We sell garden machines online and need a robotic lawn mower for owners who peg a boundary wire round the lawn. It travels by parcel carrier, and in this trade most returns come from damage in transit, water inside, or a battery that went flat in store.

1. It mows within the wire by itself and returns to our charging station. The station gives 29.4 V and 3 A through two prongs, 44 mm apart, with their tops 94.5 mm above the ground. They reach 40 mm in under the nose.
2. It sweeps at least 500 m² an hour, before overlap, and climbs 25 degrees on grass.
3. It runs 3.5 hours on a charge; count on a mean draw of 85 W.
4. The owner sets the cutting height by hand from above, from 30 mm or lower to 50 mm or higher, in steps of 10 mm at most.
5. It senses a steady level push of 40 N from any side, and senses being lifted or tipped.
6. The blades stand still within 2 seconds of a stop, lift or tilt. A 12 mm test finger, pushed in level, never reaches them.
7. A stop control on top cuts all drives wherever its face is hit, without relying on software. It survives a 200 N blow.
8. It lives outdoors all season, in rain and hose spray, to IPX4.
9. It weighs at most 14 kg and fits within 700 x 600 x 300 mm. One hand can carry it; the grip takes 240 N.
10. It arrives assembled and survives a 600 mm drop in its carton.
11. A mower whose battery has gone flat revives on the station.
12. Scuffed or cracked outside surfaces can be renewed without opening anything sealed. The owner changes blades with one common tool.
13. We expect to sell 8,000 a year.

# The design

**What has to sit where**

I start from area and slope. A cut 280 mm wide at 36.6 m/min sweeps 0.28 × 36.6 × 60 = 615 m² an hour. A 200 mm cut would need 42 m/min just to reach 500, and every bump would be harder. So I take 280 mm and drive wheels 220 mm across at 53 rpm.

I allow 12 kg. On 25 degrees the weight pulls back with 50 N, and I add 11 N for rolling in grass. Each wheel then needs 61 × 0.11 / 2 = 3.4 N m. A 42 mm planetary gearmotor, 80:1, gives 5 N m rated and 6.4 peak. Two of them, 118 mm long, lie across the body end to end.

The drive wheels go at the rear, the cutter 140 mm ahead of the axle, and the battery ahead of that. The alternative is to put the 1.5 kg pack behind the axle. I estimate the centre of mass about 100 mm ahead of the axle and 130 mm up, so the mower would tip backwards at 38 degrees. With the pack 340 mm further back, the centre moves to about 57 mm and it tips at 24 degrees, too little for the slope. The controller also takes 2 seconds to reach full speed, to keep the nose down.

One caster in the middle of the nose would be simpler, but the station's prongs come in there. Two casters stand 216 mm apart and leave the middle free.

A wheel straight on the gearmotor's shaft would load it 50 mm out from the gearbox. I put a 6802 bearing in the nose of a die-cast support, which cuts that lever to 24 mm. A stainless hub runs in it and carries the wheel on two flats.

For energy, 85 W × 3.5 h is 298 Wh. Seven cells in series suit the station's 29.4 V, and four in parallel give 25.2 V × 13 Ah = 328 Wh.

**Changing the height without losing the station**

Raising the whole body on its wheels would change the cutting height, but would also lift the charging contacts by up to 35 mm. Their ramps catch only about 6 mm. So the body stays put and the blade motor moves. It stands in an aluminium cup, 85 mm across, that slides through a wiper ring in the floor.

A knob under the lid turns a four-start acetal screw with a lead of 42 mm. The travel from 25 to 60 mm then takes 35/42 of a turn, 300 degrees, and one dial can show all six settings, 7 mm apart. A fine single thread would take several turns and need a separate scale. The price of the steep thread is a helix of 11 degrees, which is close to the limit of self-locking, so a leaf spring holds each setting.

The cutter is a plastic disc with four swinging blades. A rigid bar would pass every stone's blow to the 8 mm shaft; a blade of 2.5 g folds back. After 20 W for the drives and 5 W for electronics, 60 W of the mean draw remains for cutting. At about 75 % efficiency that is 0.14 N m at 3000 rpm, against the motor's 0.19.

The motor also brakes the disc. At 6.7 A it gives 0.38 N m, which takes an inertia of 0.0015 kg m² from 314 to 70 rad/s in about 1 second. Below that its voltage can no longer drive the full current and the braking fades, so I expect 1.7 seconds in all.

**Hands, bumps and lifts**

A shield travels with the cutter. Its skirt ends 8 mm below the blades at every height. It is closed at the sides, and has slots 11 mm wide at front and rear to let grass in. Fixed fins under the body keep hands and feet further back.

A bumper strip at the nose would miss pushes from the side and rear. I float the whole outer shell on four hollow rubber posts, which together give 4.3 N a millimetre. After 8 mm, at about 35 N, rings on the shell meet hard collars. Three magnets over Hall sensors read the movement earlier. At full speed the mower carries 0.5 × 12 × 0.61² = 2.2 J and the posts store only 0.14 J, so a hard bump does reach the collars.

When the nose is lifted, the casters drop 15 mm and take magnets away from two more sensors. A tilt sensor covers a lift at the tail, but only past the 25 degrees it must allow on a slope. By then, on level ground, the drive wheels, 305 mm behind the casters, hang 305 × sin 25° = 129 mm up. With the nose uphill on such a slope, the tail must swing through 50 degrees first.

The carrying handle belongs to the tub, just inside a notch in the shell, so the posts need not carry the mower. It is a trough 13 mm wide and 19 mm deep, spanning 144 mm. In the middle 240 N gives 240 × 144 / 4 = 8.6 N m, about 20 MPa.

The stop button hinges on two arms and one pin, so it cannot cock. Either of two microswitches opens the coil circuit of the relay that feeds all three motors. A slammed button lands on its rear edge and on a rib at its front.

**Keeping water out**

Tub and cover close on a foam frame squeezed from 2.5 to 1.7 mm by 14 screws, with a lip that limits the squeeze. Shafts pass through lip seals, and a membrane vent levels the pressure. The shell is only a raincoat: its window lets water in round the console, and the decks under the lid step down towards the front to drain.

Battery and station each feed the controller's 5 V supply through a diode. A pack that has cut itself off can therefore still be charged.

**Making it at 8,000 a year**

This volume pays for moulds. The shell is 3 mm ASA, painted; vacuum forming would leave out the eight bosses that carry the post sockets. Its sprue stands in the window and is routed off. Tub, drum, shield and drive wheels are PP-GF30, for stiffness. The cover is PC-ABS, and the fork and disc PA6-GF30. Motor supports and cup are die-cast A380, machined at their seats, at the supports' screw holes and where the wiper runs. Pins are headed from stainless wire; the leaf spring and the contacts are formed from strip. Motors, battery, bearings, shaft seals, switches, display and latch are bought.

**Assembly, cables and service**

Hub, support and gearmotor form one unit, bolted into brass inserts in each side of the tub. The cutter unit drops in from above; then come boards, battery and strap. The console is built up by itself and screwed to the cover. One loom with a spare loop joins cover and tub, so the cover can be laid beside the tub with everything plugged in. The blade motor's lead has a bow that takes up the height travel. Wheels, blades and shell go on last, and the shell snaps onto the posts' ball heads.

**Check against the brief**

- Station: met on dimensions; the leaves are lifted 2.1 mm by the prongs. Finding the wire and docking are to be tested.
- Area: met, 615 m² an hour. Slope: torque met, 3.4 of 5 N m; grip on wet grass is to be tested. About 93 N rests on the drive wheels there and must hold 50 N, a coefficient of 0.54 before rolling drag; if the lugs don't reach it, they must be deeper.
- Running time: met with a new pack, 3.85 hours at 85 W with all of it usable; a pack that has lost a tenth falls just short. That stays open: the pack needs 3.5 Ah cells, for 14 Ah or 353 Wh, which leaves 3.7 hours after the same loss.
- Cutting height: met, 25 to 60 mm in steps of 7.
- Push: the shell reaches its stops at about 35 N, and I expect the sensors to trip near 20 N; to be tested, corners included. Lift at the nose and tilt: to be tested. Lift at the tail alone: missed up to 25 degrees on the level, and up to 50 with the nose uphill.
- Blade stop: 1.7 seconds estimated, to be tested. Test finger: met, 11 mm slots.
- Stop control: cuts the drives without software, met; the 200 N blow is to be tested.
- IPX4: to be tested.
- Mass: met, 12 kg estimated. Size: met, about 610 x 525 x 270 mm, or 626 x 541 with the shell's play. Grip: the bar holds by calculation, at about 20 MPa of the 70 or so at which PP-GF30 breaks; the cheeks that join it to the tub, and the wall behind them, are to be tested. One hand has 22 mm for its fingers between bar and tub, to be tried with a glove; if that is too tight, the bar must move out.
- Arrives assembled: met. Carton drop: not shown, as carton and cushions aren't designed yet; they must keep shell and cutter off their stops, and then be tested.
- Parcel carrier: open. With a lithium pack over 100 Wh the mower travels as class 9 dangerous goods, UN 3481; the pack needs its UN 38.3 tests, and the carrier must be asked whether he takes it.
- Flat battery: the circuit provides for it; to be tested.
- Renewing the outside: met for the shell, which pulls off its four posts, and for the lid, which comes off with its pin; missed for the console, whose screws lie inside the sealed cover, and for the stop button, whose stems would pull out of their sealing boots. Each needs a separate outer skin that clips on from above, at the cost of two more moulds, and within today's outlines, as the shell's play takes up 8 of the 9 mm beside the console. Blades: met, one 3 mm hexagon key.
- Volume: the processes suit 8,000 a year; tooling is not costed.

Three weak spots remain, and I accept none of them yet. There is no parking brake, only gear drag and shorted windings, so creep on a steep bank must be checked. Only if it does creep does each drive need a brake that holds without power; that brake would draw current whenever the mower drives, so the running time must then be worked out again. A lift at the tail alone depends on the tilt sensor. The tail needs lift sensing of its own, wherever it is gripped. And the height thread leans on its detent, whose hold must be worked out from the cutter's weight and tried on rough ground; if it slips, it needs a stiffer leaf or deeper grooves.

The model that follows shows neither the tail's lift sensing nor the two skins nor the 14 Ah pack yet. Please sell no mower before they are in and tested, and the creep and the detent are checked.

design.py (build123d, millimetres) builds the pieces and their assembly, and ends with product, the parts list, where each made piece names the folder of its shop programs. Its other words: bodies: what moves as one, the first standing still; joins: how the copies of a body hold; joints: a tree, each at 0 in the pose drawn; stops: copies that meet at the end of a range; loops: pins that close a linkage; couples: gears, screws, belts and cables; followers: pushed along until they touch; rolls: how it runs on the floor; springs: their two ends; cables: drawn only; order: each copy with the way it comes from, and how far; show: about six seconds of the product at work; along: threaded on before the wire is fixed; bends: pressed aside as the other moves; yearly: how many are made in a year; spec: the ratings, loads, sizes and flows of such a product; drives: what moves each axis. Part 1 of 3:

FILE: design.py
"""Boundary-wire robotic lawn mower. x to its right, y forward, z up; the origin is on the ground under the drive axle."""

import functools
import math

from build123d import *


def tan(degrees):
    return math.tan(math.radians(degrees))


def polar(radius, degrees):
    return radius * math.cos(math.radians(degrees)), radius * math.sin(math.radians(degrees))


def both(half):
    """A right half of (x, ...) rows, followed by its mirror image."""
    return [*half, *[(-x, *rest) for x, *rest in reversed(half) if x]]


def oblong(half_x, y0, y1, radius):
    return both([(half_x, y0, radius), (half_x, y1, radius)])


# ---------------------------------------------------------------- shell
SHELL_WALL = 3
SHELL_FOOT = 30  # the panels run down to this height, and are trimmed
SHELL_MIDDLE, SHELL_HALF = (0, 115, SHELL_FOOT), (235, 300, 220)
# Corners of the right half. A name that starts with "-" is the corner's twin on the left.
CORNERS = {
    "tail": (93, -159, 252), "fin in": (120, -135, 270), "fin out": (128, -133, 269), "hip": (196, -130, 213),
    "bow": (94, -172, 219), "ledge": (75, -180, 180), "plate": (70, -173, 184),
    "arch": (226, -98, 204), "fender": (150, 46, 233), "ear root": (226, 55, 212), "ear": (251, 106, 184), "ear in": (220, 114, 183),
    "spine": (94, 152, 241), "spine out": (98, 152, 240), "hood": (104, 158, 232),
    "brow": (76, 350, 188), "brow out": (83, 349, 179), "shoulder": (178, 306, 167), "skirt in": (182, 331, 101), "skirt": (189, 333, 95),
    "bow foot": (184, -175, SHELL_FOOT), "hip foot": (200, -166, SHELL_FOOT), "arch foot": (232, -104, SHELL_FOOT),
    "root foot": (232, 51, SHELL_FOOT), "ear foot": (264, 106, SHELL_FOOT), "skirt foot": (197, 349, SHELL_FOOT),
    "step foot": (188, 352, SHELL_FOOT), "cheek foot": (72, 413, SHELL_FOOT), "nose foot": (63, 421, SHELL_FOOT),
}
# A curved crease passes through one point at its middle, or two at its thirds; the other creases are straight.
CREASES = {
    ("-tail", "tail"): [(0, -160, 253)],
    ("-plate", "plate"): [(0, -175, 184)],
    ("-ledge", "ledge"): [(0, -182, 180)],
    ("-bow foot", "bow foot"): [(0, -195, SHELL_FOOT)],
    ("bow", "bow foot"): [(156, -169, 180), (180, -171, 108)],
    ("hip", "hip foot"): [(197, -153, 153), (198, -162, 92)],
    ("hip foot", "arch foot"): [(224, -147, SHELL_FOOT)],
    ("hip", "arch"): [(213, -116, 209)],
    ("hip", "fender"): [(180, -73, 222), (164, -13, 229)],
    ("fender", "hood"): [(126, 105, 235)],
    ("arch", "ear in"): [(225, -22, 226), CORNERS["ear root"]],
    ("fender", "ear in"): [(169, 87, 224), (194, 114, 201)],
    ("tail", "spine"): [(93, -55, 253), (94, 50, 251)],
    ("fin in", "spine"): [(112, -40, 267), (103, 57, 257)],
    ("fin out", "spine out"): [(120, -39, 266), (109, 57, 256)],
    ("spine", "brow"): [(88, 252, 221)],
    ("spine out", "brow"): [(90, 252, 220)],
    ("hood", "brow out"): [(96, 254, 212)],
    ("-spine", "spine"): [(0, 152, 244)],
    ("-brow", "brow"): [(0, 356, 189)],
    ("fender", "shoulder"): [(162, 135, 225), (171, 223, 202)],
    ("brow out", "shoulder"): [(133, 334, 175)],
    ("shoulder", "step foot"): [CORNERS["skirt in"]],
    ("ear in", "skirt in"): [(195, 172, 150), (189, 254, 123)],
    ("ear", "skirt"): [(211, 169, 140), (199, 255, 115)],
    ("ear foot", "skirt foot"): [(260, 190, SHELL_FOOT), (241, 272, SHELL_FOOT)],
    ("step foot", "cheek foot"): [(133, 387, SHELL_FOOT)],
    ("brow", "nose foot"): [(70, 392, 145), (66, 413, 90)],
    ("brow out", "cheek foot"): [(78, 385, 140), (74, 405, 88)],
    ("-nose foot", "nose foot"): [(0, 426, SHELL_FOOT)],
}
ON_CREASE = {"ear root": ("arch", "ear in"), "skirt in": ("shoulder", "step foot")}  # corners that lie part way along a crease
MIDDLE_PANELS = [
    ("-tail", "tail", "spine", "-spine"), ("-spine", "spine", "brow", "-brow"), ("-brow", "brow", "nose foot", "-nose foot"),
    ("-tail", "tail", "plate", "-plate"), ("-plate", "plate", "ledge", "-ledge"),
    ("-bow", "-ledge", "ledge", "bow", "bow foot", "-bow foot"),
]
HOOD = ("fender", "hood", "brow out", "shoulder")
FENDER, CHEEK = ("hip", "fender", "ear in", "arch"), ("fender", "shoulder", "skirt in", "ear in")
SIDE_PANELS = [
    ("tail", "bow", "plate"), ("bow", "ledge", "plate"),
    ("tail", "fin in", "fin out", "hip", "hip foot", "bow foot", "bow"), ("hip", "arch", "arch foot", "hip foot"),
    ("tail", "fin in", "spine"), ("fin in", "fin out", "spine out", "spine"), ("fin out", "hip", "fender", "hood", "spine out"),
    ("spine", "spine out", "brow"), ("spine out", "hood", "brow out", "brow"), HOOD,
    FENDER, ("arch", "ear root", "root foot", "arch foot"),
    ("ear root", "ear", "ear in"), ("ear root", "ear", "ear foot", "root foot"),
    CHEEK, ("ear in", "skirt in", "skirt", "ear"), ("ear", "skirt", "skirt foot", "ear foot"),
    ("brow out", "shoulder", "step foot", "cheek foot"), ("skirt in", "skirt", "skirt foot", "step foot"), ("brow", "brow out", "cheek foot", "nose foot"),
]
CROWNS = {FENDER: [(1, 1, 5), (2, 4, 7)], CHEEK: [(0, 0, -5), (1, 0, 0)], HOOD: [(0, 0, 1), (0, 0, 1)]}  # how far a domed panel stands out, at the thirds of its length
ARCH = [(-133, 112), (-122, 152), (-110, 180), (-94, 198), (-60, 212), (-13, 219), (22, 214), (53, 205)]  # y, z
TAIL_EDGE, SKIRT_EDGE = 101, 52
EAR_EDGE = [(102, 179), (113, 58), (150, SKIRT_EDGE)]  # y, z
HAND_NOTCH = [(186, 90, 0), (186, 100, 0), (98, 112, 9), (92, 143, 7)]  # x, z, corner radius
DOCK_NOTCH = [(52, 40, 0), (44, 104, 8)]
WINDOW = [(0, -145, 700), (81, -138, 11), (89, 174, 60), (82, 244, 10)]  # x, y, corner radius
WINDOW_LIP = [(-150, 241), (20, 242), (150, 231), (255, 209)]  # y, z of its lower edge
HEADLIGHT = [(109, 200, 0), (153, 177, 0), (169, 286, 0), (101, 316, 0)]
HEADLIGHT_RISE, HEADLIGHT_EDGE = 1.6, 2.5  # a raised panel with a sloping edge
WINDOW_BLEND, CREASE_BLEND = 1.5, 2
BLENDED = [
    ("bow", "bow foot"), ("ledge", "-ledge"), ("plate", "-plate"), ("fin in", "fin out"), ("fin out", "spine out"), ("arch", "ear root"),
    ("ear", "skirt"), ("brow out", "shoulder"), ("brow", "-brow"), ("brow", "nose foot"),
]

# ---------------------------------------------------------------- screws in plastic
BOSS, PILOT, CLEAR = 9, 3.4, 4.5  # for ST4.2 and M4
SMALL_BOSS, SMALL_PILOT, SMALL_CLEAR = 6.4, 2.3, 3.2  # for ST2.9 and M3
INSERT_D, INSERT = 5, 8  # heat-set brass insert M4
BOARD = 1.6
SEALING, SEALING_FREE = 1, 1.2  # the seals of what passes through tub and cover: their gap, and their rubber when free

# ---------------------------------------------------------------- drive wheels
WHEEL_D, WHEEL_WIDTH, WHEEL_X = 220, 40, 170  # WHEEL_X: the inner face
AXLE_Z = WHEEL_D / 2
RIM_R, TREAD_R, WHEEL_WALL = 98, 103, 3.5
SPOKES, LUGS, LUG_WIDTH = 6, 24, 5.5
WHEEL_SEAT, WHEEL_FACE = 12, 32  # the ends of the wheel's boss, from its inner face
GEAR_X, GEAR_D, GEAR_LENGTH, GEAR_CAN, ENCODER = 140, 42, 50, 56, 12  # gearmotor
GEAR_SHAFT, GEAR_SHAFT_LENGTH, GEAR_PILOT, GEAR_RECESS = 10, 29, 25, 23
GEAR_SCREWS = [polar(17.5, 45 + 90 * k) for k in range(4)]
SPIGOT_D, SPIGOT, FLANGE_TOP, SUPPORT_TOP = 44, 13, 17, 37  # motor support, from the gearbox's face
SUPPORT_BOLTS, SEAT_HALF = [(a, b) for a in (-31, 31) for b in (-17, 17)], 42
BEARING_D, BEARING_WIDTH, BEARING_AT, SEAL_D, SEAL_AT = 24, 5, 23.5, 26, 30  # seats of bearing 6802 and of the 15 x 26 x 7 shaft seal
JOURNAL_D, ABUTMENT_D, COLLAR_D, DRIVE_D, DRIVE_FLATS, HUB_SCREW = 15, 17.5, 22, 14.8, 11, 6  # wheel hub
HUB_START, HUB_SCREW_AT, COLLAR_END, HUB_BORE_END, HUB_TAP, HUB_DRILL = 8, 16, 22.5, 29.5, 16, 19
HUB_SHOULDER = WHEEL_X + WHEEL_SEAT - GEAR_X
WHEEL_END = WHEEL_X + WHEEL_FACE - GEAR_X
HUB_END = WHEEL_END - 0.2  # the washer squeezes the wheel's boss by this much, and then bears on the hub

# ---------------------------------------------------------------- tub and cover
TUB_PLAN = both([(145, -146, 25), (145, 238, 25), (84, 285, 15), (84, 346, 20)])
TUB_WALL, RIM, REAR_FLOOR, FRONT_FLOOR = 3.5, 144, 79, 93
FLOOR_STEP = [(70, 26, 0), (100, 44, 0), (200, 44, 0)]
GUSSETS = (-60, 52, 160, 215)
FLANGE, FLANGE_OUT = 3, 6.5
SEAL_IN, SEAL_OUT, SEAL_FREE, SEAL_GAP = -2, 3.2, 2.5, 1.7  # closed-cell EPDM foam
COVER_SCREWS = both([(60, -156), (155, -112), (155, -52), (155, 60), (155, 145), (155, 215), (40, 356)])
COVER_WALL, COVER_FOOT = 3, RIM + SEAL_GAP
SIDE_DECK, TIP_DECK, NOSE_DECK, TOP_DECK, PEDESTAL = 160, 173.5, 180, 196, 214
DECK_HALF, RIDGE_Y, NOSE_Y, TIP_Y, DECK_END = 78, -46, 239, 280, 296
SWITCH_AT, SWITCH_HOLE, VENT_AT, VENT_HOLE = (-112, -105), 22.2, (112, -105), 12.2
HATCH, DRUM_HATCH = oblong(40, -30, 22, 8), 88  # openings under the console: the largest plug passes the first
COVER_GATE = (0, 52)  # a hump that takes the sprue
HANDLE, HANDLE_FOOT, HANDLE_CHEEK = oblong(74, -181, -168, 4), 122, 72  # inside the shell's hand notch
REAR_COMB, COMB_PITCH, COMB_WALL = [(-88, 80), (-20, 80), (-20.6, 50), (-38, 25), (-58, 25)], 28, 50  # y, z of a fin
FRONT_COMB, FRONT_FINS = [(296, 94), (342, 94), (312, 30), (297.2, 30)], (-42, 0, 42)
ELECTRODES = [(12, 231), (-12, 231)]
BATTERY, BATTERY_Y = (135, 78, 72), 259
BATTERY_Z = FRONT_FLOOR + TUB_WALL
STRAP_WIDTH, STRAP, STRAP_FOOT, STRAP_SCREW_X, STRAP_RADIUS = 20, 1.2, 110, 80, 1.5
PAD_LENGTH, PAD_FREE, PAD_FITTED = 120, 3, 2
CONTACTS = [(22, 326), (-22, 326)]
LIMITER_D, LIMITER_HEAD_D, LIMITER_HEAD = 7, 11, 1  # brass sleeve through the floor, so that the contact's bolt clamps metal only
CONTACT_WIDTH, CONTACT, CONTACT_FLAT, CONTACT_RAMP, CONTACT_ANGLE, CONTACT_PEG, SPRING_BEND = 14, 0.6, 58, 14, 25, 10, 2

# ---------------------------------------------------------------- cutting unit (heights marked "over the blades" move with it)
SPINDLE = (0, 140)
CUT_LOW, CUT_HIGH, CUT_SET = 25, 60, 39
NOTCHES = 6  # 7 mm apart
LEAD, STARTS, THREAD_R, THREAD_DEPTH, THREAD_BASE, THREAD_PLAY = 42, 4, 33, 2, 4.8, 0.25
CUP_R, CUP_RIM_R, CUP_BORE_R, CUP_FOOT, CUP_FLOOR, MOTOR_SEAT, EAR_FOOT, CUP_TOP = 42.5, 43.7, 40.3, 30.5, 37.5, 41, 81, 95  # over the blades
LOWEST, HIGHEST = (CUT_LOW - CUT_SET) * 360 / LEAD, (CUT_HIGH - CUT_SET) * 360 / LEAD  # of the knob, clockwise
EARS, EAR_R, EAR_WIDTH, LEAD_OUT, LEAD_OUT_Z = 3, 48.5, 9, 300, 89  # the motor's lead leaves at this angle and height
EAR_SCREWS = [polar(EAR_R, 360 * k / EARS) for k in range(EARS)]
NUT_R, NUT_FLANGE, NUT_LUGS_Z, NUT_LUG_ARC, NUT_TOP = 38.6, 3, 138, 36, 147  # over the blades
WELL_R, WIPER_D, WIPER = 47.6, 95, 7  # seat of a wiper ring 85 x 95 x 7
DRUM_SEAT, DRUM_SHOULDER, DRUM_ROOF = CUT_LOW + EAR_FOOT, 163, CUT_HIGH + NUT_TOP
DRUM_R, DRUM_NECK_R, DRUM_WALL, DRUM_FLANGE_R, DRUM_FLANGE = 44.8, 39.6, 3, 74, 4
DRUM_TOP = DRUM_ROOF + DRUM_WALL
DRUM_SCREWS = [polar(66, 30 + 60 * k) for k in range(6)]
DRUM_PINS = [polar(66, a) for a in (0, 180)]
SCREW_FOOT, SCREW_TOP, SCREW_WALL, SHAFT_D, SHAFT_END, SQUARE, SQUARE_END = 153, 203, 2.6, 18, 221, 9, 227  # height screw
THREAD_ENDS = (-225, 180)  # degrees: each ridge ends blunt
CLIP_GROOVE_D, CLIP_GROOVE = 17, 1.3  # for a circlip DIN 471 18 x 1.2
KNOB_D, KNOB_FOOT, KNOB_WALL, KNOB_FLUTES, TICK_R = 48, 216, 2.5, 12, 30
DETENT, DETENT_WIDE, DETENT_HALF, DETENT_R, DETENT_Z, DETENT_ANGLE, DETENT_DEPTH = 0.4, 9, 17.5, 22, 204.8, 28, 1.2
DETENT_PRELOAD = 0.45
CUTTER_D, CUTTER_LENGTH, CUTTER_SHAFT, CUTTER_SHAFT_LENGTH, CUTTER_PILOT, SPINDLE_SEAL_D = 57, 54, 8, 28, 25, 22  # blade motor, and its shaft seal 8 x 22 x 7
CUTTER_SCREWS, SHAFT_TAP = [polar(19, 45 + 90 * k) for k in range(4)], 11
SHIELD_SCREWS = [polar(36.2, 90 * k) for k in range(4)]
SHIELD_WALL, SKIRT_TEETH, SKIRT_SLOT, SKIRT_SLOT_TOP = 3, 9, 11, 10  # slots to each side of the middle, front and rear, let the grass in
SHIELD = [(30, CUP_FOOT), (58, CUP_FOOT), (106, 17), (144, 17), (149, 12), (150, -8)]  # r, z of its upper face; the skirt ends under the blades
DISC_R, DISC_SEAT, DISC_WALL, DISC_RIM = 120, 15.5, 2.5, 3
BLADE_HUB_D, BLADE_HUB_FLANGE, BLADE_HUB_BOSS, BLADE_HUB_TOP, BLADE_HUB_PILOT, BLADE_HUB_SCREW_AT = 40, 7, 20, 30, 16, 26.3
DISC_SCREWS = [polar(14.5, 60 + 120 * k) for k in range(3)]
BLADES, BLADE_R, BLADE_LENGTH, BLADE_WIDTH, BLADE, BLADE_HEEL, BLADE_HOLE, BLADE_BEVEL = 4, 112, 35, 18, 0.6, 7, 6.3, 20
BLADE_SHOULDER, BLADE_HEAD_D, BLADE_HEAD = 1.2, 10, 2.6
BLADE_SCREW_END = BLADE_SHOULDER + INSERT
BLADE_THREAD_FROM, BLADE_RELIEF_D, BLADE_KEY, BLADE_SOCKET = 2.4, 3.1, 3, 2
BLADE_NUT_D, BLADE_NUT_HEAD_D, BLADE_NUT_HEAD, BLADE_NUT_PROUD = 5.6, 7.1, 0.8, 0.2  # headed heat-set insert M4, right through the disc

# ---------------------------------------------------------------- casters
CASTERS = [(108, 325), (-108, 325)]
CASTER_D, CASTER_WIDTH, TRAIL, CASTER_DROP = 70, 22, 20, 15
FORK_GAP, FORK_WALL, FORK_CROWN, FORK_TOP = 25, 3.5, 77, 89
STEM_D, STEM_COLLAR_D, STEM_COLLAR, STEM_GRIP = 7.8, 13, 2.5, 14
TOWER_FOOT, BUSH_SEAT, BUSH_BORE = FORK_TOP + STEM_COLLAR + 1, 9.5, 9.91
STEM_CLIP, LIFT_MAGNET, STEM_GROOVE_D, STEM_GROOVE = RIM + 1 + CASTER_DROP, 6, 7, 0.95
STEM_GROOVES = [STEM_CLIP, STEM_CLIP + STEM_GROOVE + LIFT_MAGNET]
STEM_TOP = STEM_GROOVES[1] + 3.05
AXLE_D, AXLE_CLIP = 6, FORK_GAP + 2 * FORK_WALL + 0.2
AXLE = (AXLE_D, 36, 10, 2, AXLE_CLIP, 5, 0.75)  # diameter, length, head's diameter and height, groove's place, diameter and width; its clip is DIN 6799 5

# ---------------------------------------------------------------- shell posts
POSTS = [(112, 180, SIDE_DECK, 180), (-112, 180, SIDE_DECK, 180), (112, -100, TOP_DECK, 0), (-112, -100, TOP_DECK, 0)]  # x, y, z, turn
POST_FOOT_D, POST_FOOT, POST_HOLLOW, POST_NECK_D, BALL_D, BALL_Z, SOCKET_Z = 30, 3, 30, 9, 14, 46, 41
CAP_SCREW_X, CAP_TOP, SOCKET, SOCKET_LIP, SOCKET_SCREW_Y, SOCKET_ARM_Y, SOCKET_ARM_END = 21.5, 5, 3, 1.5, 17, 38, 11
CAP_COLLAR, CAP_COLLAR_D, CAP_DRAFT, STOP_RING_FOOT, BUMP_MAGNET = 30, 29, 1.2, 24, 3
SOCKET_BOSSES = [(x, y + s * SOCKET_SCREW_Y, z + SOCKET_Z + SOCKET) for x, y, z, _ in POSTS for s in (-1, 1)]
SENSED_POSTS = POSTS[:3]
POST_LEAN = 11  # degrees: the shell gives 8 mm, and then the sockets' rings bear on the caps' collars
SHELL_TRAVEL = polar(BALL_Z - POST_FOOT, POST_LEAN)[1]

# ---------------------------------------------------------------- console
CONSOLE_WALL, CONSOLE_HALF, CONSOLE_REAR, CONSOLE_BOW, SEAM_Y = 2.5, 72, -118, 8, -58.5
TERRACE = [(0, 13), (4, 6), (13, 5), (17, 0)]  # drawn in from the edge, below the top
CONSOLE_TOP, CROWN_Y, CROWN_Z, CROWN_R = 253, 2, 255.5, 700
LID_WALL, LID_KNEE, LID_FRONT, LID_FRONT_HALF, LID_OPEN = 2, 168, 221, 63, 97.5
HINGE_Y, HINGE_Z, HINGE_HALF, LUG_OUT = 214, 205, 54, 57.5
PIN_D, PIN_CLIP = 4, 2 * LUG_OUT + 0.3
PIN = (PIN_D, 119, 6.5, 1.4, PIN_CLIP, 3.2, 0.65)  # as AXLE; its clip is DIN 6799 3.2
PIN_EYE, PIN_BEARING = PIN_D + 0.1, PIN_D + 0.2
CONSOLE_FOOT, BULKHEAD, GASKET_IN, GASKET_OUT = TOP_DECK + SEAL_GAP, 205.5, -4, 1.2  # the sealed room ends behind the lid's pin
LATCH_AT, LATCH_Z, LID_PRESS = (0, -44), 246.5, 0.4  # push latch: pressed this many degrees at its ribs, the lid springs up
LATCH_D, LATCH_LENGTH, LATCH_OUT, LATCH_PRESS, LATCH_TRAVEL, STRIKE_D, STRIKE = 10, 40, 2.5, 1.8, 14, 15, 1.5
BUTTON_HALF, BUTTON_REAR, BUTTON_TOP, BUTTON_WALL, BUTTON_EDGE, BUTTON_GAP = 40, -97, 258, 2, 2.6, 2.6
BUTTON_Y, BUTTON_FLOOR, BUTTON_STEM_D, BUTTON_RIBS = -78, 236, 4.5, (-34, -20, 0, 20, 34)
STOP_Y, STOP_Z, STOP_SWING = -22, 244, 2.6  # the button's hinge, under the lid
ARM_X, ARM_HALF, ARM_TOP, ARM_REST_Y, STOP_LUG_OUT = 31, 7, 248, -46, 42
STOP_PIN_CLIP = 2 * STOP_LUG_OUT + 0.3
STOP_PIN = (PIN_D, 88, *PIN[2:4], STOP_PIN_CLIP, *PIN[5:])
BOOT_COLLAR_D, BOOT_COLLAR = 12, 3
SPRINGS, SPRING_D, SPRING_WIRE, SPRING_FREE, SPRING_FITTED = (11, -11), 9.6, 0.8, 22.5, BUTTON_TOP - BUTTON_WALL - BUTTON_FLOOR  # hard-drawn wire
# Three decks under the lid step down to the front, where rain runs off
APRON, KEY_WELL, KEY_DECK, KNOB_WELL, KNOB_DECK = oblong(49, SEAM_Y + 2, 0, 0), oblong(49, -13, 104, 6), 232, oblong(41, 93, 210, 14), 215
KEYPAD = oblong(47, -11, 89, 5)
DISPLAY_Y, DISPLAY_Z = 68, 220.8
DISPLAY_SCREWS = [(x, DISPLAY_Y + y) for x in (-37.5, 37.5) for y in (-15.5, 15.5)]
BUZZER_AT = (-28, -45)  # under the display board
KEYS = [(x, y) for x in (-26, 0, 26) for y in (10, 42)]
CONSOLE_SCREWS, NOSE_SCREWS = both([(60, -80), (60, 100)]), both([(48, 178)])

# ---------------------------------------------------------------- boards (size, place of the middle, holes, plugs)
MAIN_SIZE, MAIN_AT = (170, 96), (0, -84, 92)
MAIN_HOLES = [(x, y) for x in (-79, 0, 79) for y in (-42, 42)]
MAIN_PLUGS = {
    "battery": (-77, 4), "charger": (-77, 24), "thermistor": (-77, -14), "left wheel": (-30, 40), "right wheel": (30, 40),
    "blade power": (77, 24), "blade signals": (77, 2), "loom": (24, -41),
}
DRIVER_SIZE, DRIVER_AT = (52, 84), (110, 100, 105.5)
DRIVER_HOLES = [(x, y) for x in (-21, 21) for y in (-37, 37)]
DRIVER_PLUGS = {"power": (-10, -35), "signals": (7, -35), "motor": (0, 34)}
PANEL_SIZE, PANEL_AT = (88, 112), (0, -37, 214)
PANEL_HOLES = [(x, y) for x in (-38, 38) for y in (-50, 50)]
PANEL_PLUGS = {"display": (-22, 47), "keypad": (22, 50)}
PANEL_SOCKETS = {"loom": (0, 46), "sensors": (0, 31), "rain": (-28, 31), "left bump": (-28, 17), "rear bump": (0, 17), "right bump": (28, 17)}  # underneath, over the cover's hatch
PANEL_OPENING = 17  # round the latch
STOP_SWITCHES, STOP_PLUNGER, STOP_PINS, STOP_HOLE = (27, -27), 1.5, (-5.08, 0, 5.08), 1.4
STOP_HIGH, STOP_STROKE = 11.2, 1.5  # the switch trips 0.8 +-0.2 in, and may be pushed 2.1
SENSOR_SIZE, SENSOR_AT = (158, 30), (0, 316, 167.5)
SENSOR_HOLES = [(x, y) for x in (-36, 36) for y in (-10, 10)]
SENSOR_PLUG = (0, -9)
HALL_SIZE, HALL_HOLES, HALL_DROP, HALL_PLUG = (34, 20), [(-12, 0), (12, 0)], 7, (0, 5.5)
HALLS = [(x, y + SOCKET_ARM_Y * math.cos(math.radians(turn)), z - HALL_DROP) for x, y, z, turn in SENSED_POSTS]


# ================================================================ helpers
UP = (Align.CENTER, Align.CENTER, Align.MIN)
DOWN = (Align.CENTER, Align.CENTER, Align.MAX)


def bends_of(corners):
    """At each corner: its point, the ways in and out, and the angle between them."""
    points = [Vector(c[0], c[1]) for c in corners]
    ways = [(b - a).normalized() for a, b in zip(points, points[1:] + points[:1])]
    return [(p, a, b, math.atan2(a.cross(b).Z, a.dot(b))) for p, a, b in zip(points, ways[-1:] + ways, ways)]


def grown(corners, grow):
    """Corners (x, y, radius), counter-clockwise, grown all round."""
    tips = [(p + Vector(a.Y + b.Y, -a.X - b.X) * grow / (1 + a.dot(b)), turn) for p, a, b, turn in bends_of(corners)]
    return [(tip.X, tip.Y, r and max(r + math.copysign(1, turn) * grow, 0.6)) for (tip, turn), (_, _, r) in zip(tips, corners)]


def outline(corners, grow=0.0):
    """A face through rounded corners."""
    corners, edges = grown(corners, grow), []
    for (tip, a, b, turn), (_, _, radius) in zip(bends_of(corners), corners):
        reach = radius * abs(math.tan(turn / 2))
        edges.append((tip - a * reach, tip + b * reach, a))
    rim = [Edge.make_line(edges[k - 1][1], start) for k, (start, _, _) in enumerate(edges)]
    rim += [Edge.make_tangent_arc(start, way, end) for start, end, way in edges if (end - start).length > 1e-6]
    return Face(Wire(rim))


def prism(corners, wide, narrow, draft=1.0, grow=0.0, plane=Plane.XY):
    """The outline at height wide, drawn in by the draft as far as height narrow."""
    face = outline(corners, grow)
    face = plane.offset(wide) * (face if (face.normal_at().Z > 0) == (narrow > wide) else -face)
    way = plane.z_dir * (narrow - wide)
    return Solid.extrude_taper(face, way, draft) if draft else Solid.extrude(face, way)


def peg(d, wide, narrow, at=(0, 0), draft=0.5, plane=Plane.XY):
    """A round boss or core pin, d across at height wide."""
    base = Plane(plane.from_local_coords((*at, wide)), plane.x_dir, plane.z_dir * math.copysign(1, narrow - wide))
    length = abs(narrow - wide)
    return Solid.make_cone(d / 2, d / 2 - length * tan(draft), length, base) if draft else Solid.make_cylinder(d / 2, length, base)


def turned(profile, at=(0, 0)):
    """A solid of revolution about z through profile (r, z)."""
    section = Face(Wire.make_polygon([(r, 0, z) for r, z in profile]))
    return Pos(*at) * Solid.revolve(section, 360, Axis.Z)


def brick(x0, x1, y0, y1, z0, z1):
    return Solid.make_box(abs(x1 - x0), abs(y1 - y0), abs(z1 - z0), Plane((min(x0, x1), min(y0, y1), min(z0, z1))))


def rib(a, b, thick, root, tip, draft=0.6):
    """A drafted rib from point a to point b of the plan."""
    side = Vector(b[1] - a[1], a[0] - b[0]).normalized() * thick / 2
    return prism([(p[0] + s * side.X, p[1] + s * side.Y, 0) for p, s in ((a, 1), (b, 1), (b, -1), (a, -1))], root, tip, draft)


def gusset(profile, thick):
    """A drafted web through profile (x, z), thickest at the height of its first point."""
    xs, zs = zip(*profile)
    web = Solid.extrude(Face(Wire.make_polygon([(x, -thick, z) for x, z in profile])), (0, 2 * thick, 0))
    return web & rib((min(xs) - 2, 0), (max(xs) + 2, 0), thick, zs[0], max(min(zs) - 1, max(zs) + 1, key=lambda z: abs(z - zs[0])))


def across(edges, reach=300):
    """A side profile, drawn in the plane YZ, extruded to both sides."""
    return Solid.extrude(Pos(-reach) * (Plane.YZ * Face(Wire(edges))), (2 * reach, 0, 0))


def lines(*points):
    return [Edge.make_line(a, b) for a, b in zip(points, points[1:])]


def cut(*shapes):
    add(shapes, mode=Mode.SUBTRACT)


def ring_of(shape, count, start=0.0):
    return [Rot(0, 0, start + 360 * k / count) * shape for k in range(count)]


def spots(at, holes):
    return [(at[0] + x, at[1] + y) for x, y in holes]


def bosses(places, root, tip, small=False):
    """Screw bosses that grow out of a wall at height root, with their pilot holes."""
    way = math.copysign(1, tip - root)
    add([peg(SMALL_BOSS if small else BOSS, root - way, tip, at) for at in places])
    bores(SMALL_PILOT if small else PILOT, places, tip, root + way * 0.2, 0.6 if abs(tip - root) > 10 else 0)


def bores(d, places, z0, z1, draft=0.0):
    cut(*[peg(d, z0, z1, at, draft) for at in places])


# ================================================================ shell
def twin(name):
    return name[1:] if name.startswith("-") else "-" + name


def corner(name):
    x, y, z = CORNERS[name.lstrip("-")]
    return Vector(-x if name.startswith("-") else x, y, z)


def drawn_in(point, wall):
    """The point of the inner skin that belongs to a point of the outer one."""
    return Vector(*(m + (v - m) * (1 - wall / h) for v, m, h in zip(point, SHELL_MIDDLE, SHELL_HALF)))


def poles(a, b, c, d):
    """Bezier poles of the cubic through four evenly spaced points."""
    return [a, (b * 18 - a * 5 - c * 9 + d * 2) / 6, (c * 18 - d * 5 - b * 9 + a * 2) / 6, d]


def stations(a, b):
    """The ends and thirds of the crease from corner a to corner b."""
    for name, (start, end) in ON_CREASE.items():
        if name in (a, b) and {a, b} & {start, end}:
            whole, share = poles(*stations(start, end)), len(CREASES[start, end]) / (len(CREASES[start, end]) + 1)
            t0, t1 = ({start: 0, name: share, end: 1}[n] for n in (a, b))
            spots = [t0 + (t1 - t0) * k / 3 for k in range(4)]
            return [sum((p * (math.comb(3, i) * t**i * (1 - t) ** (3 - i)) for i, p in enumerate(whole)), Vector()) for t in spots]
    known = {(twin(p), twin(q)): [(-x, y, z) for x, y, z in way] for (p, q), way in CREASES.items()} | CREASES
    start, end, between = corner(a), corner(b), [Vector(p) for p in known.get((a, b)) or known.get((b, a), [])[::-1]]
    if len(between) < 2:
        bow = (between[0] - (start + end) / 2) * 8 / 9 if between else Vector()
        between = [start + (end - start) * t + bow for t in (1 / 3, 2 / 3)]
    return [start, *between, end]


def crease(a, b, wall):
    return Edge.make_bezier(*[drawn_in(p, wall) for p in poles(*stations(a, b))])


def panel(names, wall=0.0):
    """The surface between creases: a blend of opposite sides where there are four, else a filled patch."""
    if len(names) != 4:
        return Face.make_surface([crease(a, b, wall) for a, b in zip(names, names[1:] + names[:1])])
    a, b, c, d = names
    near, far, left, right = stations(a, b), stations(d, c), stations(a, d), stations(b, c)
    rows = [near]
    for j, v in ((1, 1 / 3), (2, 2 / 3)):
        ruled = [p + (q - p) * v for p, q in zip(near, far)]
        middle = [ruled[i] + (left[j] - ruled[0]) * (1 - i / 3) + (right[j] - ruled[3]) * (i / 3) + CROWNS.get(names, [Vector()] * 2)[i - 1] for i in (1, 2)]
        rows.append([left[j], *middle, right[j]])
    net = [poles(*column) for column in zip(*[poles(*row) for row in [*rows, far]])]
    return Face.make_bezier_surface([[drawn_in(p, wall) for p in row] for row in net])


@functools.cache
def hull(wall=0.0):
    """All panels, closed at the foot."""
    side = [panel(names, wall) for names in SIDE_PANELS]
    foot = [name for name in CORNERS if name.endswith("foot")]
    foot += [twin(name) for name in reversed(foot)]
    floor = Face(Wire([crease(a, b, wall) for a, b in zip(foot, foot[1:] + foot[:1])]))
    return Solid(Shell([floor, *side, *[face.mirror(Plane.YZ) for face in side], *[panel(names, wall) for names in MIDDLE_PANELS]])).fix()


def headlight():
    top, foot = [(Pos(0, 0, s * HEADLIGHT_RISE) * panel(HOOD) & prism(HEADLIGHT, 165, 240, 0, (1 - 2 * s) * HEADLIGHT_EDGE / 2)).face() for s in (1, -1)]
    return Solid(Shell([top, foot, *Shell.make_loft([top.outer_wire(), foot.outer_wire()], ruled=True).faces()])).fix()


@functools.cache
def shell_outside():
    """The outer skin with its blends, the headlights and the well of the window."""
    with BuildPart() as outside:
        add(hull())
        middles = [crease(*ends, 0) @ 0.5 for a, b in BLENDED for ends in ((a, b), (twin(a), twin(b)))]
        fillet({outside.edges().sort_by_distance(middle)[0] for middle in middles}, CREASE_BLEND)
        add([headlight(), headlight().mirror(Plane.YZ)])
        cut(window())
        fillet([edge for edge in outside.edges(Select.NEW) if hull().shell().distance_to(edge @ 0.5) < 0.1], WINDOW_BLEND)
    return outside.part


def above_window_lip():
    (y0, z0), (y1, z1) = WINDOW_LIP[0], WINDOW_LIP[-1]
    return across([Edge.make_spline(WINDOW_LIP), *lines((y1, z1), (y1, 300), (y0, 300), (y0, z0))], 120)


def window():
    return prism(both(WINDOW), 265, 200, 1.5) & above_window_lip()


@functools.cache
def shell_trim():
    """What lies under the shell's lower edge: arches, skirt and the two notches."""
    heel = (ARCH[0][0] - 13, TAIL_EDGE - 2)
    side = [Edge.make_spline([heel, *ARCH]), *lines(ARCH[-1], *EAR_EDGE, (450, SKIRT_EDGE), (450, 0), (-220, 0), (-220, TAIL_EDGE + 8), heel)]
    with BuildPart() as trim:
        add(across(side))
        add(prism(both(HAND_NOTCH), 150, 210, 0, plane=Plane.XZ))
        add(prism(both(DOCK_NOTCH), -380, -440, 0, plane=Plane.XZ))
    return trim.part


@functools.cache
def shell_room():
    """The room under the shell, less the window's lip and the bosses of the post sockets."""
    with BuildPart() as room:
        add(hull(SHELL_WALL))
        lip = prism(both(WINDOW), 265, 200, 2, grow=2.8)
        cut(lip & above_window_lip())
        cut(*[peg(BOSS, seat + 42, seat, (x, y), 0.6) - peg(PILOT + 0.1, seat - 1, seat + 43, (x, y), 0.6) for x, y, seat in SOCKET_BOSSES])
    return room.part


def make_shell():
    with BuildPart() as shell:
        add(shell_outside())
        cut(shell_trim())
        cut(shell_room())
    return shell.part


def make_shell_post():
    """Hollow, ball-topped stalk of 80 Shore A: it bends at a bump, and centres the shell again. The four give 4.3 N a millimetre."""
    with BuildPart() as post:
        with BuildSketch(Plane.XZ):
            Polygon(
                (5.5, 0), (POST_FOOT_D / 2, 0), (POST_FOOT_D / 2, POST_FOOT), (10, POST_FOOT), (9.5, 8), (8, POST_HOLLOW), (POST_NECK_D / 2, BALL_Z - 8),
                (POST_NECK_D / 2, BALL_Z), (0, BALL_Z), (0, POST_HOLLOW), (3.5, POST_HOLLOW - 2), align=None)
        revolve(axis=Axis.Z)
        with Locations((0, 0, BALL_Z)):
            Sphere(BALL_D / 2)
    return post.part


def make_post_cap():
    with BuildPart() as cap:
        add(prism(both([(8, -19, 17), (CAP_SCREW_X + 7.5, 0, 5.5), (8, 19, 17)]), 0, CAP_TOP, 2))
        cut(peg(POST_FOOT_D + 0.6, 0, POST_FOOT - 0.4, draft=2))  # squeezes the post's foot
        add(peg(CAP_COLLAR_D, CAP_TOP, CAP_COLLAR, draft=CAP_DRAFT))  # it ends the shell's travel
        bores(24, [(0, 0)], CAP_COLLAR, 0, 1.9)
        for s in (1, -1):
            cut(peg(6.6, CAP_TOP, 2.6, (s * CAP_SCREW_X, 0), 2))
            bores(SMALL_CLEAR, [(s * CAP_SCREW_X, 0)], 0, CAP_TOP)
    return cap.part


def socket_band():
    return rib((0, -11), (0, 11), 6.4, 0, 15, 3)


def make_post_socket():
    """The post's ball snaps past two lips, and bears on a bridge between them. The ring takes a hard bump to the cap, and the arm holds a magnet over the Hall board."""
    arm, end, ball, seat = (0, SOCKET_ARM_Y), SOCKET_ARM_END - SOCKET_Z, BALL_Z - SOCKET_Z, BALL_D / 2 + 0.1
    throat = math.sqrt(seat**2 - (ball - SOCKET_LIP) ** 2)
    foot, ring = STOP_RING_FOOT - SOCKET_Z, CAP_COLLAR_D + 2 * SHELL_TRAVEL - 2 * (STOP_RING_FOOT - CAP_TOP - 1) * tan(CAP_DRAFT)
    bridge = Pos(0, 0, ball) * Solid.make_sphere(seat + 2.3, angle1=0) & socket_band()
    with BuildPart() as socket:
        add([prism(oblong(12, 0, SOCKET_ARM_Y + 10, 8), 0, SOCKET, 2), peg(ring + 5.4, 0, SOCKET, draft=2)])
        add(peg(ring + 5.4, 0, foot, draft=0.6) - peg(ring, foot, 0, draft=CAP_DRAFT))
        add([peg(14, 0, end + 5, arm, 2), peg(SMALL_BOSS, end + 5, end, arm, 2)])
        bores(9.6, [arm], SOCKET, end + 7.5, 2)
        bores(SMALL_PILOT, [arm], end, end + 7.5)
        add([peg(2 * seat + 5.2, SOCKET, ball, draft=5), bridge])
        with Locations((0, 0, ball)):
            Sphere(seat, mode=Mode.SUBTRACT)
        cut(peg(2 * seat + 0.3, 0, ball + 0.8, draft=2) & socket_band())
        cut(turned([(0, 0), (throat + 1, 0), (throat, SOCKET_LIP), (0, SOCKET_LIP)]))  # lead-in
        bores(CLEAR, [(0, -SOCKET_SCREW_Y), (0, SOCKET_SCREW_Y)], 0, SOCKET)
    return socket.part


# ================================================================ chassis
@functools.cache
def tub_body(wall):
    """The tub's outside, or what lies a wall further in."""
    seat = DRUM_SEAT - TUB_WALL + wall
    well = WELL_R + TUB_WALL - wall
    with BuildPart() as body:
        add(prism(TUB_PLAN, RIM, REAR_FLOOR + wall, 1, -wall))
        cut(prism(both([*FLOOR_STEP, (200, 400, 0)]), REAR_FLOOR - 1, FRONT_FLOOR + wall, 5, wall))
        cut(turned([(well - 0.3, FRONT_FLOOR - 1), (well + 0.1, seat), (DRUM_FLANGE_R - 1 + wall, seat), (DRUM_FLANGE_R + 1.5 + wall, FRONT_FLOOR - 1)], SPINDLE))
    return body.part


def rim_flange(wide, narrow, inner):
    """The flange of tub and cover, with an ear for each screw."""
    with BuildPart() as flange:
        with BuildSketch(Plane.XY.offset(wide)):
            add(outline(TUB_PLAN, FLANGE_OUT))
            with Locations(*COVER_SCREWS):
                Circle(6.5)
            add(outline(TUB_PLAN, -inner), mode=Mode.SUBTRACT)
        extrude(amount=narrow - wide)
    return flange.part


def wheel_plane(side):
    """z runs out along the axle from the gearbox's face, y is up."""
    return Plane((side * GEAR_X, 0, AXLE_Z), x_dir=(0, side, 0), z_dir=(side, 0, 0))


def handle_bar(wall):
    """The carrying handle's outside, or the trough a wall further in."""
    with BuildPart() as bar:
        add(prism(HANDLE, RIM - FLANGE, HANDLE_FOOT + wall, 1.5, -wall))
        fillet(bar.edges().group_by(Axis.Z)[0], 3.2 - 0.92 * wall)
    return bar.part


def fin(profile, x):
    """A guard fin along y, hanging from the floor."""
    return Pos(x, 0) * Rot(0, 0, 90) * gusset(profile, 3.4)


def make_tub():
    rear, front, under = REAR_FLOOR + TUB_WALL, FRONT_FLOOR + TUB_WALL, RIM - FLANGE
    with BuildPart() as tub:
        add(tub_body(0))
        add(rim_flange(under, RIM, 1))
        add(prism(TUB_PLAN, RIM, COVER_FOOT, 0, FLANGE_OUT) - prism(TUB_PLAN, RIM, COVER_FOOT, 0, SEAL_OUT + 0.1))  # lip that locates the seal and limits its squeeze
        for at in COVER_SCREWS:
            add([peg(BOSS, under, under - 8, at), peg(BOSS, RIM, COVER_FOOT, at)])
        for plane in map(wheel_plane, (1, -1)):  # seat of the motor support: a collar and four ribbed bosses
            add([peg(SPIGOT_D + 9.4, 3, SPIGOT, draft=1, plane=plane), *[peg(11.4, 3, SPIGOT, at, 1, plane) for at in SUPPORT_BOLTS]])
            add([plane * rib((0.7 * a, 0.7 * b), (a, b), 2.6, 3, SPIGOT - 1, 1) for a, b in SUPPORT_BOLTS])
        add(handle_bar(0))
        add([rib((s * HANDLE_CHEEK, HANDLE[0][1] + 4), (s * HANDLE_CHEEK, TUB_PLAN[0][1] + 2), 3.6, under, HANDLE_FOOT + 4, 1) for s in (1, -1)])
        cut(handle_bar(3))
        bores(4, [(x, (HANDLE[0][1] + HANDLE[1][1]) / 2) for x in (-60, 60)], HANDLE_FOOT, HANDLE_FOOT + 3.5)  # drains
        add([fin(REAR_COMB, k * COMB_PITCH) for k in range(-5, 6)] + [fin(FRONT_COMB, x) for x in FRONT_FINS])  # they keep hands and feet from the blades
        add(rib((-5 * COMB_PITCH, REAR_COMB[1][0] - 4), (5 * COMB_PITCH, REAR_COMB[1][0] - 4), 2.8, REAR_FLOOR + 1, COMB_WALL))
        add(rib((FRONT_FINS[0], FRONT_COMB[0][0] + 4), (FRONT_FINS[-1], FRONT_COMB[0][0] + 4), 2.8, FRONT_FLOOR + 1, COMB_WALL + 10))
        for x, y in CASTERS:  # caster brackets, outside the sealed room
            s = math.copysign(1, x)
            deck = [(s * 86, 286, 0), (s * 124, 258, 0), (s * 124, y + 16, 14), (s * 86, y + 16, 0)]
            add(prism(deck if s > 0 else deck[::-1], under, RIM, 0))
            add(peg(17.4, under, TOWER_FOOT, (x, y), 1))
            add([rib((x, y), (s * 82.5, y), 3, under, TOWER_FOOT + 8), rib((x, y), (x, 264), 3, under, TOWER_FOOT + 8)])
            cut(turned([(0, TOWER_FOOT), (5.4, TOWER_FOOT), (BUSH_BORE / 2, TOWER_FOOT + 0.5), (BUSH_BORE / 2, TOWER_FOOT + BUSH_SEAT), (4.8, TOWER_FOOT + BUSH_SEAT), (4.3, RIM - BUSH_SEAT),
                        (BUSH_BORE / 2, RIM - BUSH_SEAT), (BUSH_BORE / 2, RIM - 0.5), (5.4, RIM), (0, RIM)], (x, y)))
        cut(tub_body(TUB_WALL))
        bores(PILOT, COVER_SCREWS, COVER_FOOT, under - 6.5)
        for plane in map(wheel_plane, (1, -1)):
            cut(peg(SPIGOT_D + 0.5, SPIGOT, -2, draft=0.6, plane=plane), *[peg(INSERT_D, SPIGOT, SPIGOT - INSERT - 1, at, 0, plane) for at in SUPPORT_BOLTS])
        bores(2 * CUP_R + 0.5, [SPINDLE], FRONT_FLOOR - 1, front + 0.5)
        add([peg(BOSS, DRUM_SEAT - 2, FRONT_FLOOR + 0.5, at) for at in spots(SPINDLE, DRUM_SCREWS)])
        bores(PILOT, spots(SPINDLE, DRUM_SCREWS), DRUM_SEAT, DRUM_SEAT - 10.5)
        add([peg(3.9, DRUM_SEAT, DRUM_SEAT + 3, at, 3) for at in spots(SPINDLE, DRUM_PINS)])
        bosses(spots(MAIN_AT, MAIN_HOLES), rear, MAIN_AT[2], True)
        bosses(spots(DRIVER_AT, DRIVER_HOLES), front, DRIVER_AT[2], True)
        bosses([(s * STRAP_SCREW_X, BATTERY_Y) for s in (1, -1)], front, STRAP_FOOT)
        cradle = oblong(BATTERY[0] / 2, BATTERY_Y - BATTERY[1] / 2, BATTERY_Y + BATTERY[1] / 2, 3)
        add(prism(cradle, front - 1, front + 8, 1, 2.6) - prism(cradle, front + 8, front - 1, 1, 0.45) - prism(oblong(34, 200, BATTERY_Y, 0), front + 9, front - 2, 1))
        add([rib((x, -142.8), (x, FLOOR_STEP[0][1] - 1), 2.4, rear - 1, rear + 5) for x in (-40, 40)])
        for y in GUSSETS:
            floor = rear if y < 0 else front
            web = gusset([(88, floor - 1), (143, floor - 1), (143, under - 5), (136, under - 5), (120, floor + 8), (89, floor + 8)], 2.6)
            add([Pos(0, y) * side for side in ring_of(web, 2)])
        bores(SWITCH_HOLE, [SWITCH_AT], REAR_FLOOR, rear)
        bores(VENT_HOLE, [VENT_AT], REAR_FLOOR, rear)
        bores(LIMITER_D, CONTACTS, FRONT_FLOOR, front)
        add([peg(3, FRONT_FLOOR, FRONT_FLOOR - 2, (x, y + CONTACT_PEG), 3) for x, y in CONTACTS])
    return tub.part


def foam_frame(plan, inner, outer):
    with BuildPart() as frame:
        with BuildSketch():
            add(outline(plan, outer))
            add(outline(plan, inner), mode=Mode.SUBTRACT)
        extrude(amount=SEAL_FREE)
    return frame.part


def make_seal():
    return foam_frame(TUB_PLAN, SEAL_IN, SEAL_OUT)


def make_console_gasket():
    return foam_frame(console_plan(BULKHEAD), GASKET_IN, GASKET_OUT)


@functools.cache
def cover_body(wall):
    """The cover's outside, or what lies a wall further in."""
    with BuildPart() as body:
        add(prism(TUB_PLAN, COVER_FOOT, TOP_DECK - wall, 1, -wall))
        side = prism([(DECK_HALF, RIDGE_Y, 10), (220, RIDGE_Y, 0), (220, DECK_END, 0), (DECK_HALF, DECK_END, 0)], TOP_DECK + 1, SIDE_DECK - wall, 2, wall)
        cut(side, side.mirror(Plane.YZ))
        cut(prism(oblong(200, NOSE_Y, 400, 0), TOP_DECK + 1, NOSE_DECK - wall, 3, wall))
        cut(prism(oblong(200, TIP_Y, 400, 0), NOSE_DECK + 1, TIP_DECK - wall, 3, wall))
        add([peg(15.6 - 2 * wall, TOP_DECK - 6, PEDESTAL - wall, at, 1) for at in [*CONSOLE_SCREWS, COVER_GATE]])
    return body.part


def make_cover():
    with BuildPart() as cover:
        add(cover_body(0))
        add(rim_flange(COVER_FOOT, COVER_FOOT + FLANGE, 1))
        cut(cover_body(COVER_WALL))
        add([rib((-74.5, y), (74.5, y), 1.6, TOP_DECK - 1, TOP_DECK - 8) for y in (-100, -40, 30, 75)])
        for x, y, z, _ in POSTS:
            screws = [(x + s * CAP_SCREW_X, y) for s in (1, -1)]
            add([peg(SMALL_BOSS, z - 1, z - 10, at) for at in screws])
            bores(SMALL_PILOT, screws, z, z - 8.3)
        for at, holes, deck in [(SENSOR_AT, SENSOR_HOLES, TIP_DECK), *[(p, HALL_HOLES, p[2] + HALL_DROP) for p in HALLS]]:  # blind bosses that run on through the deck
            add([peg(SMALL_BOSS, deck - 1, end, spot, 1) for spot in spots(at, holes) for end in (at[2], at[2] + 10.5)])
            bores(SMALL_PILOT, spots(at, holes), at[2], at[2] + 8.6)
        bores(CLEAR, COVER_SCREWS, COVER_FOOT, COVER_FOOT + FLANGE)
        bores(CLEAR, CONSOLE_SCREWS, PEDESTAL - COVER_WALL, PEDESTAL)
        add(prism(console_plan(BULKHEAD), TOP_DECK, TOP_DECK + 4, 1, GASKET_IN - 0.1) - prism(console_plan(BULKHEAD), TOP_DECK + 4, TOP_DECK, 1, GASKET_IN - 1.7) - cover_body(COVER_WALL))  # coaming
        cut(prism(HATCH, TOP_DECK - COVER_WALL, TOP_DECK, 0), peg(DRUM_HATCH, TOP_DECK - COVER_WALL, TOP_DECK, SPINDLE, 0))
        bores(CLEAR, NOSE_SCREWS, TOP_DECK - COVER_WALL, TOP_DECK)
        bores(SMALL_CLEAR, ELECTRODES, TOP_DECK - COVER_WALL, TOP_DECK)
    return cover.part


def bent_strip(path, thick, radius, width):
    """Sheet bent along path (a, z), its thickness to the left of it, and width across y."""
    with BuildPart() as strip:
        with BuildSketch(Plane.XZ):
            ways = [(Vector(b) - Vector(a)).normalized() for a, b in zip(path, path[1:])]
            turns = [0, *[a.cross(b).Z for a, b in zip(ways, ways[1:])], 0]
            left = [Vector(-a.Y - b.Y, a.X + b.X) / (1 + a.dot(b)) * thick for a, b in zip([ways[0], *ways], [*ways, ways[-1]])]
            near = [(*p, radius + thick * (t > 0) if t else 0) for p, t in zip(path, turns)]
            far = [(p[0] + n.X, p[1] + n.Y, radius + thick * (t < 0) if t else 0) for p, n, t in zip(path, left, turns)]
            add(outline(near + far[::-1]))
        extrude(amount=width / 2, both=True)
    return strip.part


STRAP_LEG, STRAP_HIGH = BATTERY[0] / 2 + 1, BATTERY_Z + BATTERY[2] + PAD_FITTED - STRAP_FOOT
STRAP_PATH = both([(STRAP_SCREW_X + 8, 0), (STRAP_LEG, 0), (STRAP_LEG, STRAP_HIGH)])[::-1]


def make_battery_strap():
    with BuildPart() as strap:
        add(bent_strip(STRAP_PATH, STRAP, STRAP_RADIUS, STRAP_WIDTH))
        bores(CLEAR, [(STRAP_SCREW_X, 0), (-STRAP_SCREW_X, 0)], 0, STRAP)
    return strap.part


def make_battery_pad():
    """Self-adhesive foam under the strap: it takes up the pack's tolerance."""
    with BuildPart() as pad:
        with BuildSketch():
            RectangleRounded(PAD_LENGTH, STRAP_WIDTH, 2)
        extrude(amount=PAD_FREE)
    return pad.part


CONTACT_PATH = [(-7, 0), (CONTACT_FLAT, 0), (CONTACT_FLAT + polar(CONTACT_RAMP, CONTACT_ANGLE)[0], polar(CONTACT_RAMP, CONTACT_ANGLE)[1])]


def make_charging_contact():
    """A leaf that rides up onto the station's prong."""
    with BuildPart() as contact:
        add(bent_strip(CONTACT_PATH, CONTACT, SPRING_BEND, CONTACT_WIDTH))
        bores(CLEAR, [(0, 0)], 0, CONTACT)
        bores(SMALL_CLEAR, [(CONTACT_PEG, 0)], 0, CONTACT)
    return contact.part

# ================================================================ drive wheels
def support_casting():
    """The motor support as it leaves the die."""
    shoulder = BEARING_AT + BEARING_WIDTH
    with BuildPart() as casting:
        add(prism(oblong(39, -29, 29, 10), SPIGOT, FLANGE_TOP, 2))
        add(peg(SPIGOT_D + 0.3, SPIGOT, SPIGOT - 2, draft=3))
        add([peg(33.6, SPIGOT, SUPPORT_TOP, draft=1.5), peg(32, SPIGOT, 0, draft=2)])
        add([peg(10.6, FLANGE_TOP - 1, SUPPORT_TOP, at, 1.5) for at in GEAR_SCREWS] + [peg(8.6, SPIGOT, 0, at, 2) for at in GEAR_SCREWS])
        cut(turned([(22.8, SPIGOT), (23, SPIGOT + 1.5), (25.6, SPIGOT + 1.5), (25.8, SPIGOT)]))  # groove for an O-ring 46 x 2
        cut(turned([(0, 0), (12.3, 0), (11.4, shoulder - 0.3), (10.6, shoulder - 0.3), (10.5, SEAL_AT + 0.3), (12.3, SEAL_AT + 0.3), (12.7, SUPPORT_TOP), (0, SUPPORT_TOP)]))
        bores(4.3, GEAR_SCREWS, SUPPORT_TOP, SPIGOT + 5, 1.5)
        bores(4.25, GEAR_SCREWS, 0, SPIGOT + 5, 1.5)
    return casting.part


def make_motor_support():
    with BuildPart() as support:
        add(support_casting())
        cut(turned([(0, SEAL_AT), (SEAL_D / 2, SEAL_AT), (SEAL_D / 2, SUPPORT_TOP - 0.4), (SEAL_D / 2 + 0.4, SUPPORT_TOP), (0, SUPPORT_TOP)]))
        bores(BEARING_D, [(0, 0)], 0, BEARING_AT + BEARING_WIDTH)  # H7: the outer ring, which stands still under its load, slides in
        bores(GEAR_PILOT + 0.1, [(0, 0)], 0, GEAR_RECESS)
        with Locations(*GEAR_SCREWS, *SUPPORT_BOLTS):
            Hole(CLEAR / 2)
    return support.part


def make_wheel_hub():
    with BuildPart() as hub:
        with BuildSketch(Plane.XZ):
            Polygon(
                (GEAR_SHAFT / 2 + 0.5, HUB_START), (COLLAR_D / 2 - 0.5, HUB_START), (COLLAR_D / 2, HUB_START + 0.5), (COLLAR_D / 2, COLLAR_END - 0.5), (COLLAR_D / 2 - 0.5, COLLAR_END),
                (ABUTMENT_D / 2, COLLAR_END), (ABUTMENT_D / 2, BEARING_AT), (JOURNAL_D / 2, BEARING_AT), (JOURNAL_D / 2, HUB_SHOULDER - 1),
                (DRIVE_D / 2, HUB_SHOULDER), (DRIVE_D / 2, HUB_END - 1), (DRIVE_D / 2 - 1, HUB_END), (3, HUB_END), (3, HUB_END - HUB_TAP), (2.5, HUB_END - HUB_TAP),
                (2.5, HUB_END - HUB_DRILL), (0, HUB_END - HUB_DRILL - 2.5 * tan(20)), (0, HUB_BORE_END + GEAR_SHAFT / 2 * tan(20)), (GEAR_SHAFT / 2, HUB_BORE_END), (GEAR_SHAFT / 2, HUB_START + 0.5), align=None)
        revolve(axis=Axis.Z)
        cut(*[brick(-10, 10, s * DRIVE_FLATS / 2, s * 12, HUB_SHOULDER, HUB_END) for s in (1, -1)])
        cut(peg(HUB_SCREW, 0, COLLAR_D, (0, HUB_SCREW_AT), 0, Plane.YZ))  # set screw
    return hub.part


@functools.cache
def wheel_body(wall):
    """The wheel's dish from outside, or what lies a wall further in."""
    lip, face = WHEEL_WIDTH - wall, WHEEL_WIDTH - 2.5 - wall
    rim = [(RIM_R - wall - face * tan(0.7), face)] if wall else [(RIM_R - lip * tan(0.7), lip), (RIM_R - 3.2, lip), (RIM_R - 3.8, face)]
    pocket = [(30, -6, 3), (81, -33, 6), (90, 0, 60), (81, 33, 6), (30, 6, 3)]
    with BuildPart() as body:
        add(turned([(0, 0), (RIM_R - wall, 0), *rim, (24 - wall * 0.4, face), (21 - wall * 0.4, lip),
                    (13.5 + wall, lip), (11.5 + wall, WHEEL_FACE - wall), (0, WHEEL_FACE - wall)]))
        cut(*ring_of(prism([(x - 3 * (x > 50), y, r) for x, y, r in pocket], WHEEL_WIDTH - 2, WHEEL_WIDTH - 11 - wall, 10, wall * 0.9), SPOKES))
    return body.part


def tyre_keys():
    return ring_of(rib((RIM_R - 2, 0), (RIM_R + 1.8, 0), 4, 0, WHEEL_WIDTH - 6, 1), 12, 15)


@functools.cache
def wheel_room():
    """The hollow behind the dish, less boss and ribs, with the hole for the hub."""
    play = 0.06 + (WHEEL_FACE - WHEEL_SEAT) * tan(0.55)
    flats = prism(oblong(DRIVE_D, -DRIVE_FLATS / 2, DRIVE_FLATS / 2, 0), WHEEL_SEAT, WHEEL_FACE, 0.55, play)
    with BuildPart() as room:
        add(wheel_body(WHEEL_WALL))
        cut(prism(oblong(11.4, -9.5, 9.5, 9), WHEEL_FACE - 1, WHEEL_SEAT, 1))
        cut(*ring_of(rib((9, 0), (RIM_R - 2, 0), 2.6, WHEEL_WIDTH, WHEEL_SEAT + 4), SPOKES, 30))
        add(flats & peg(DRIVE_D + 2 * play, WHEEL_SEAT, WHEEL_FACE, draft=0.55))
    return room.part


def wheel_outside():
    return wheel_body(0) + tyre_keys()


def make_drive_wheel():
    with BuildPart() as wheel:
        add(wheel_outside())
        cut(wheel_room())
    return wheel.part


def tyre_outside():
    middle = WHEEL_WIDTH / 2
    lug = [(TREAD_R - 2, -LUG_WIDTH / 2 - 0.8, 0), (WHEEL_D / 2, -LUG_WIDTH / 2 + 0.8, 0), (WHEEL_D / 2, LUG_WIDTH / 2 - 0.8, 0), (TREAD_R - 2, LUG_WIDTH / 2 + 0.8, 0)]
    with BuildPart() as tyre:
        add(turned([(0, 0), (TREAD_R - 0.4, 0), (TREAD_R, middle), (TREAD_R - 0.4, WHEEL_WIDTH), (0, WHEEL_WIDTH)]))
        add(ring_of(prism(lug, middle, WHEEL_WIDTH, 0.7), LUGS) + ring_of(prism(lug, middle, 0, 0.7), LUGS, 180 / LUGS))
    return tyre.part


def make_tyre():
    with BuildPart() as tyre:
        add(tyre_outside())
        cut(peg(2 * RIM_R, 0, WHEEL_WIDTH, draft=0.7))
        cut(*tyre_keys())
    return tyre.part


# ================================================================ casters
def make_caster_fork():
    axle, outer = CASTER_D / 2, FORK_GAP / 2 + FORK_WALL
    with BuildPart() as fork:
        with BuildSketch(Plane.YZ):
            add(outline([(-TRAIL - 10, axle - 9, 8), (-TRAIL + 7, axle - 9, 8), (16, FORK_CROWN - 14, 10), (14, FORK_CROWN, 3), (-22, FORK_CROWN, 5)]))
        extrude(amount=outer, both=True, taper=1)
        cut(prism(oblong(FORK_GAP / 2 + 0.1, -60, 60, 0), axle - 10, FORK_CROWN - FORK_WALL, 0.6))
        add(peg(16, FORK_CROWN - 1, FORK_TOP, draft=1.5))
        bores(STEM_D - 0.05, [(0, 0)], FORK_TOP, FORK_CROWN - FORK_WALL)
        cut(peg(AXLE_D + 0.1, -outer, outer, (-TRAIL, axle), 0, Plane.YZ))
    return fork.part


def make_caster_wheel():
    r, half = CASTER_D / 2, CASTER_WIDTH / 2
    side = [(AXLE_D / 2 + 0.25, half + 1), (6.2, half + 1), (6.6, 1.5), (r - 4.2, 1.5), (r - 3.8, half), (r - 1.8, half), (r - 0.5, half - 4)]
    with BuildPart() as wheel:
        with BuildSketch(Plane.XZ):
            Polygon((AXLE_D / 2 + 0.12, 0), *side, (r, 0), *[(a, -z) for a, z in side[::-1]], align=None)
        revolve(axis=Axis.Z)
    return wheel.part
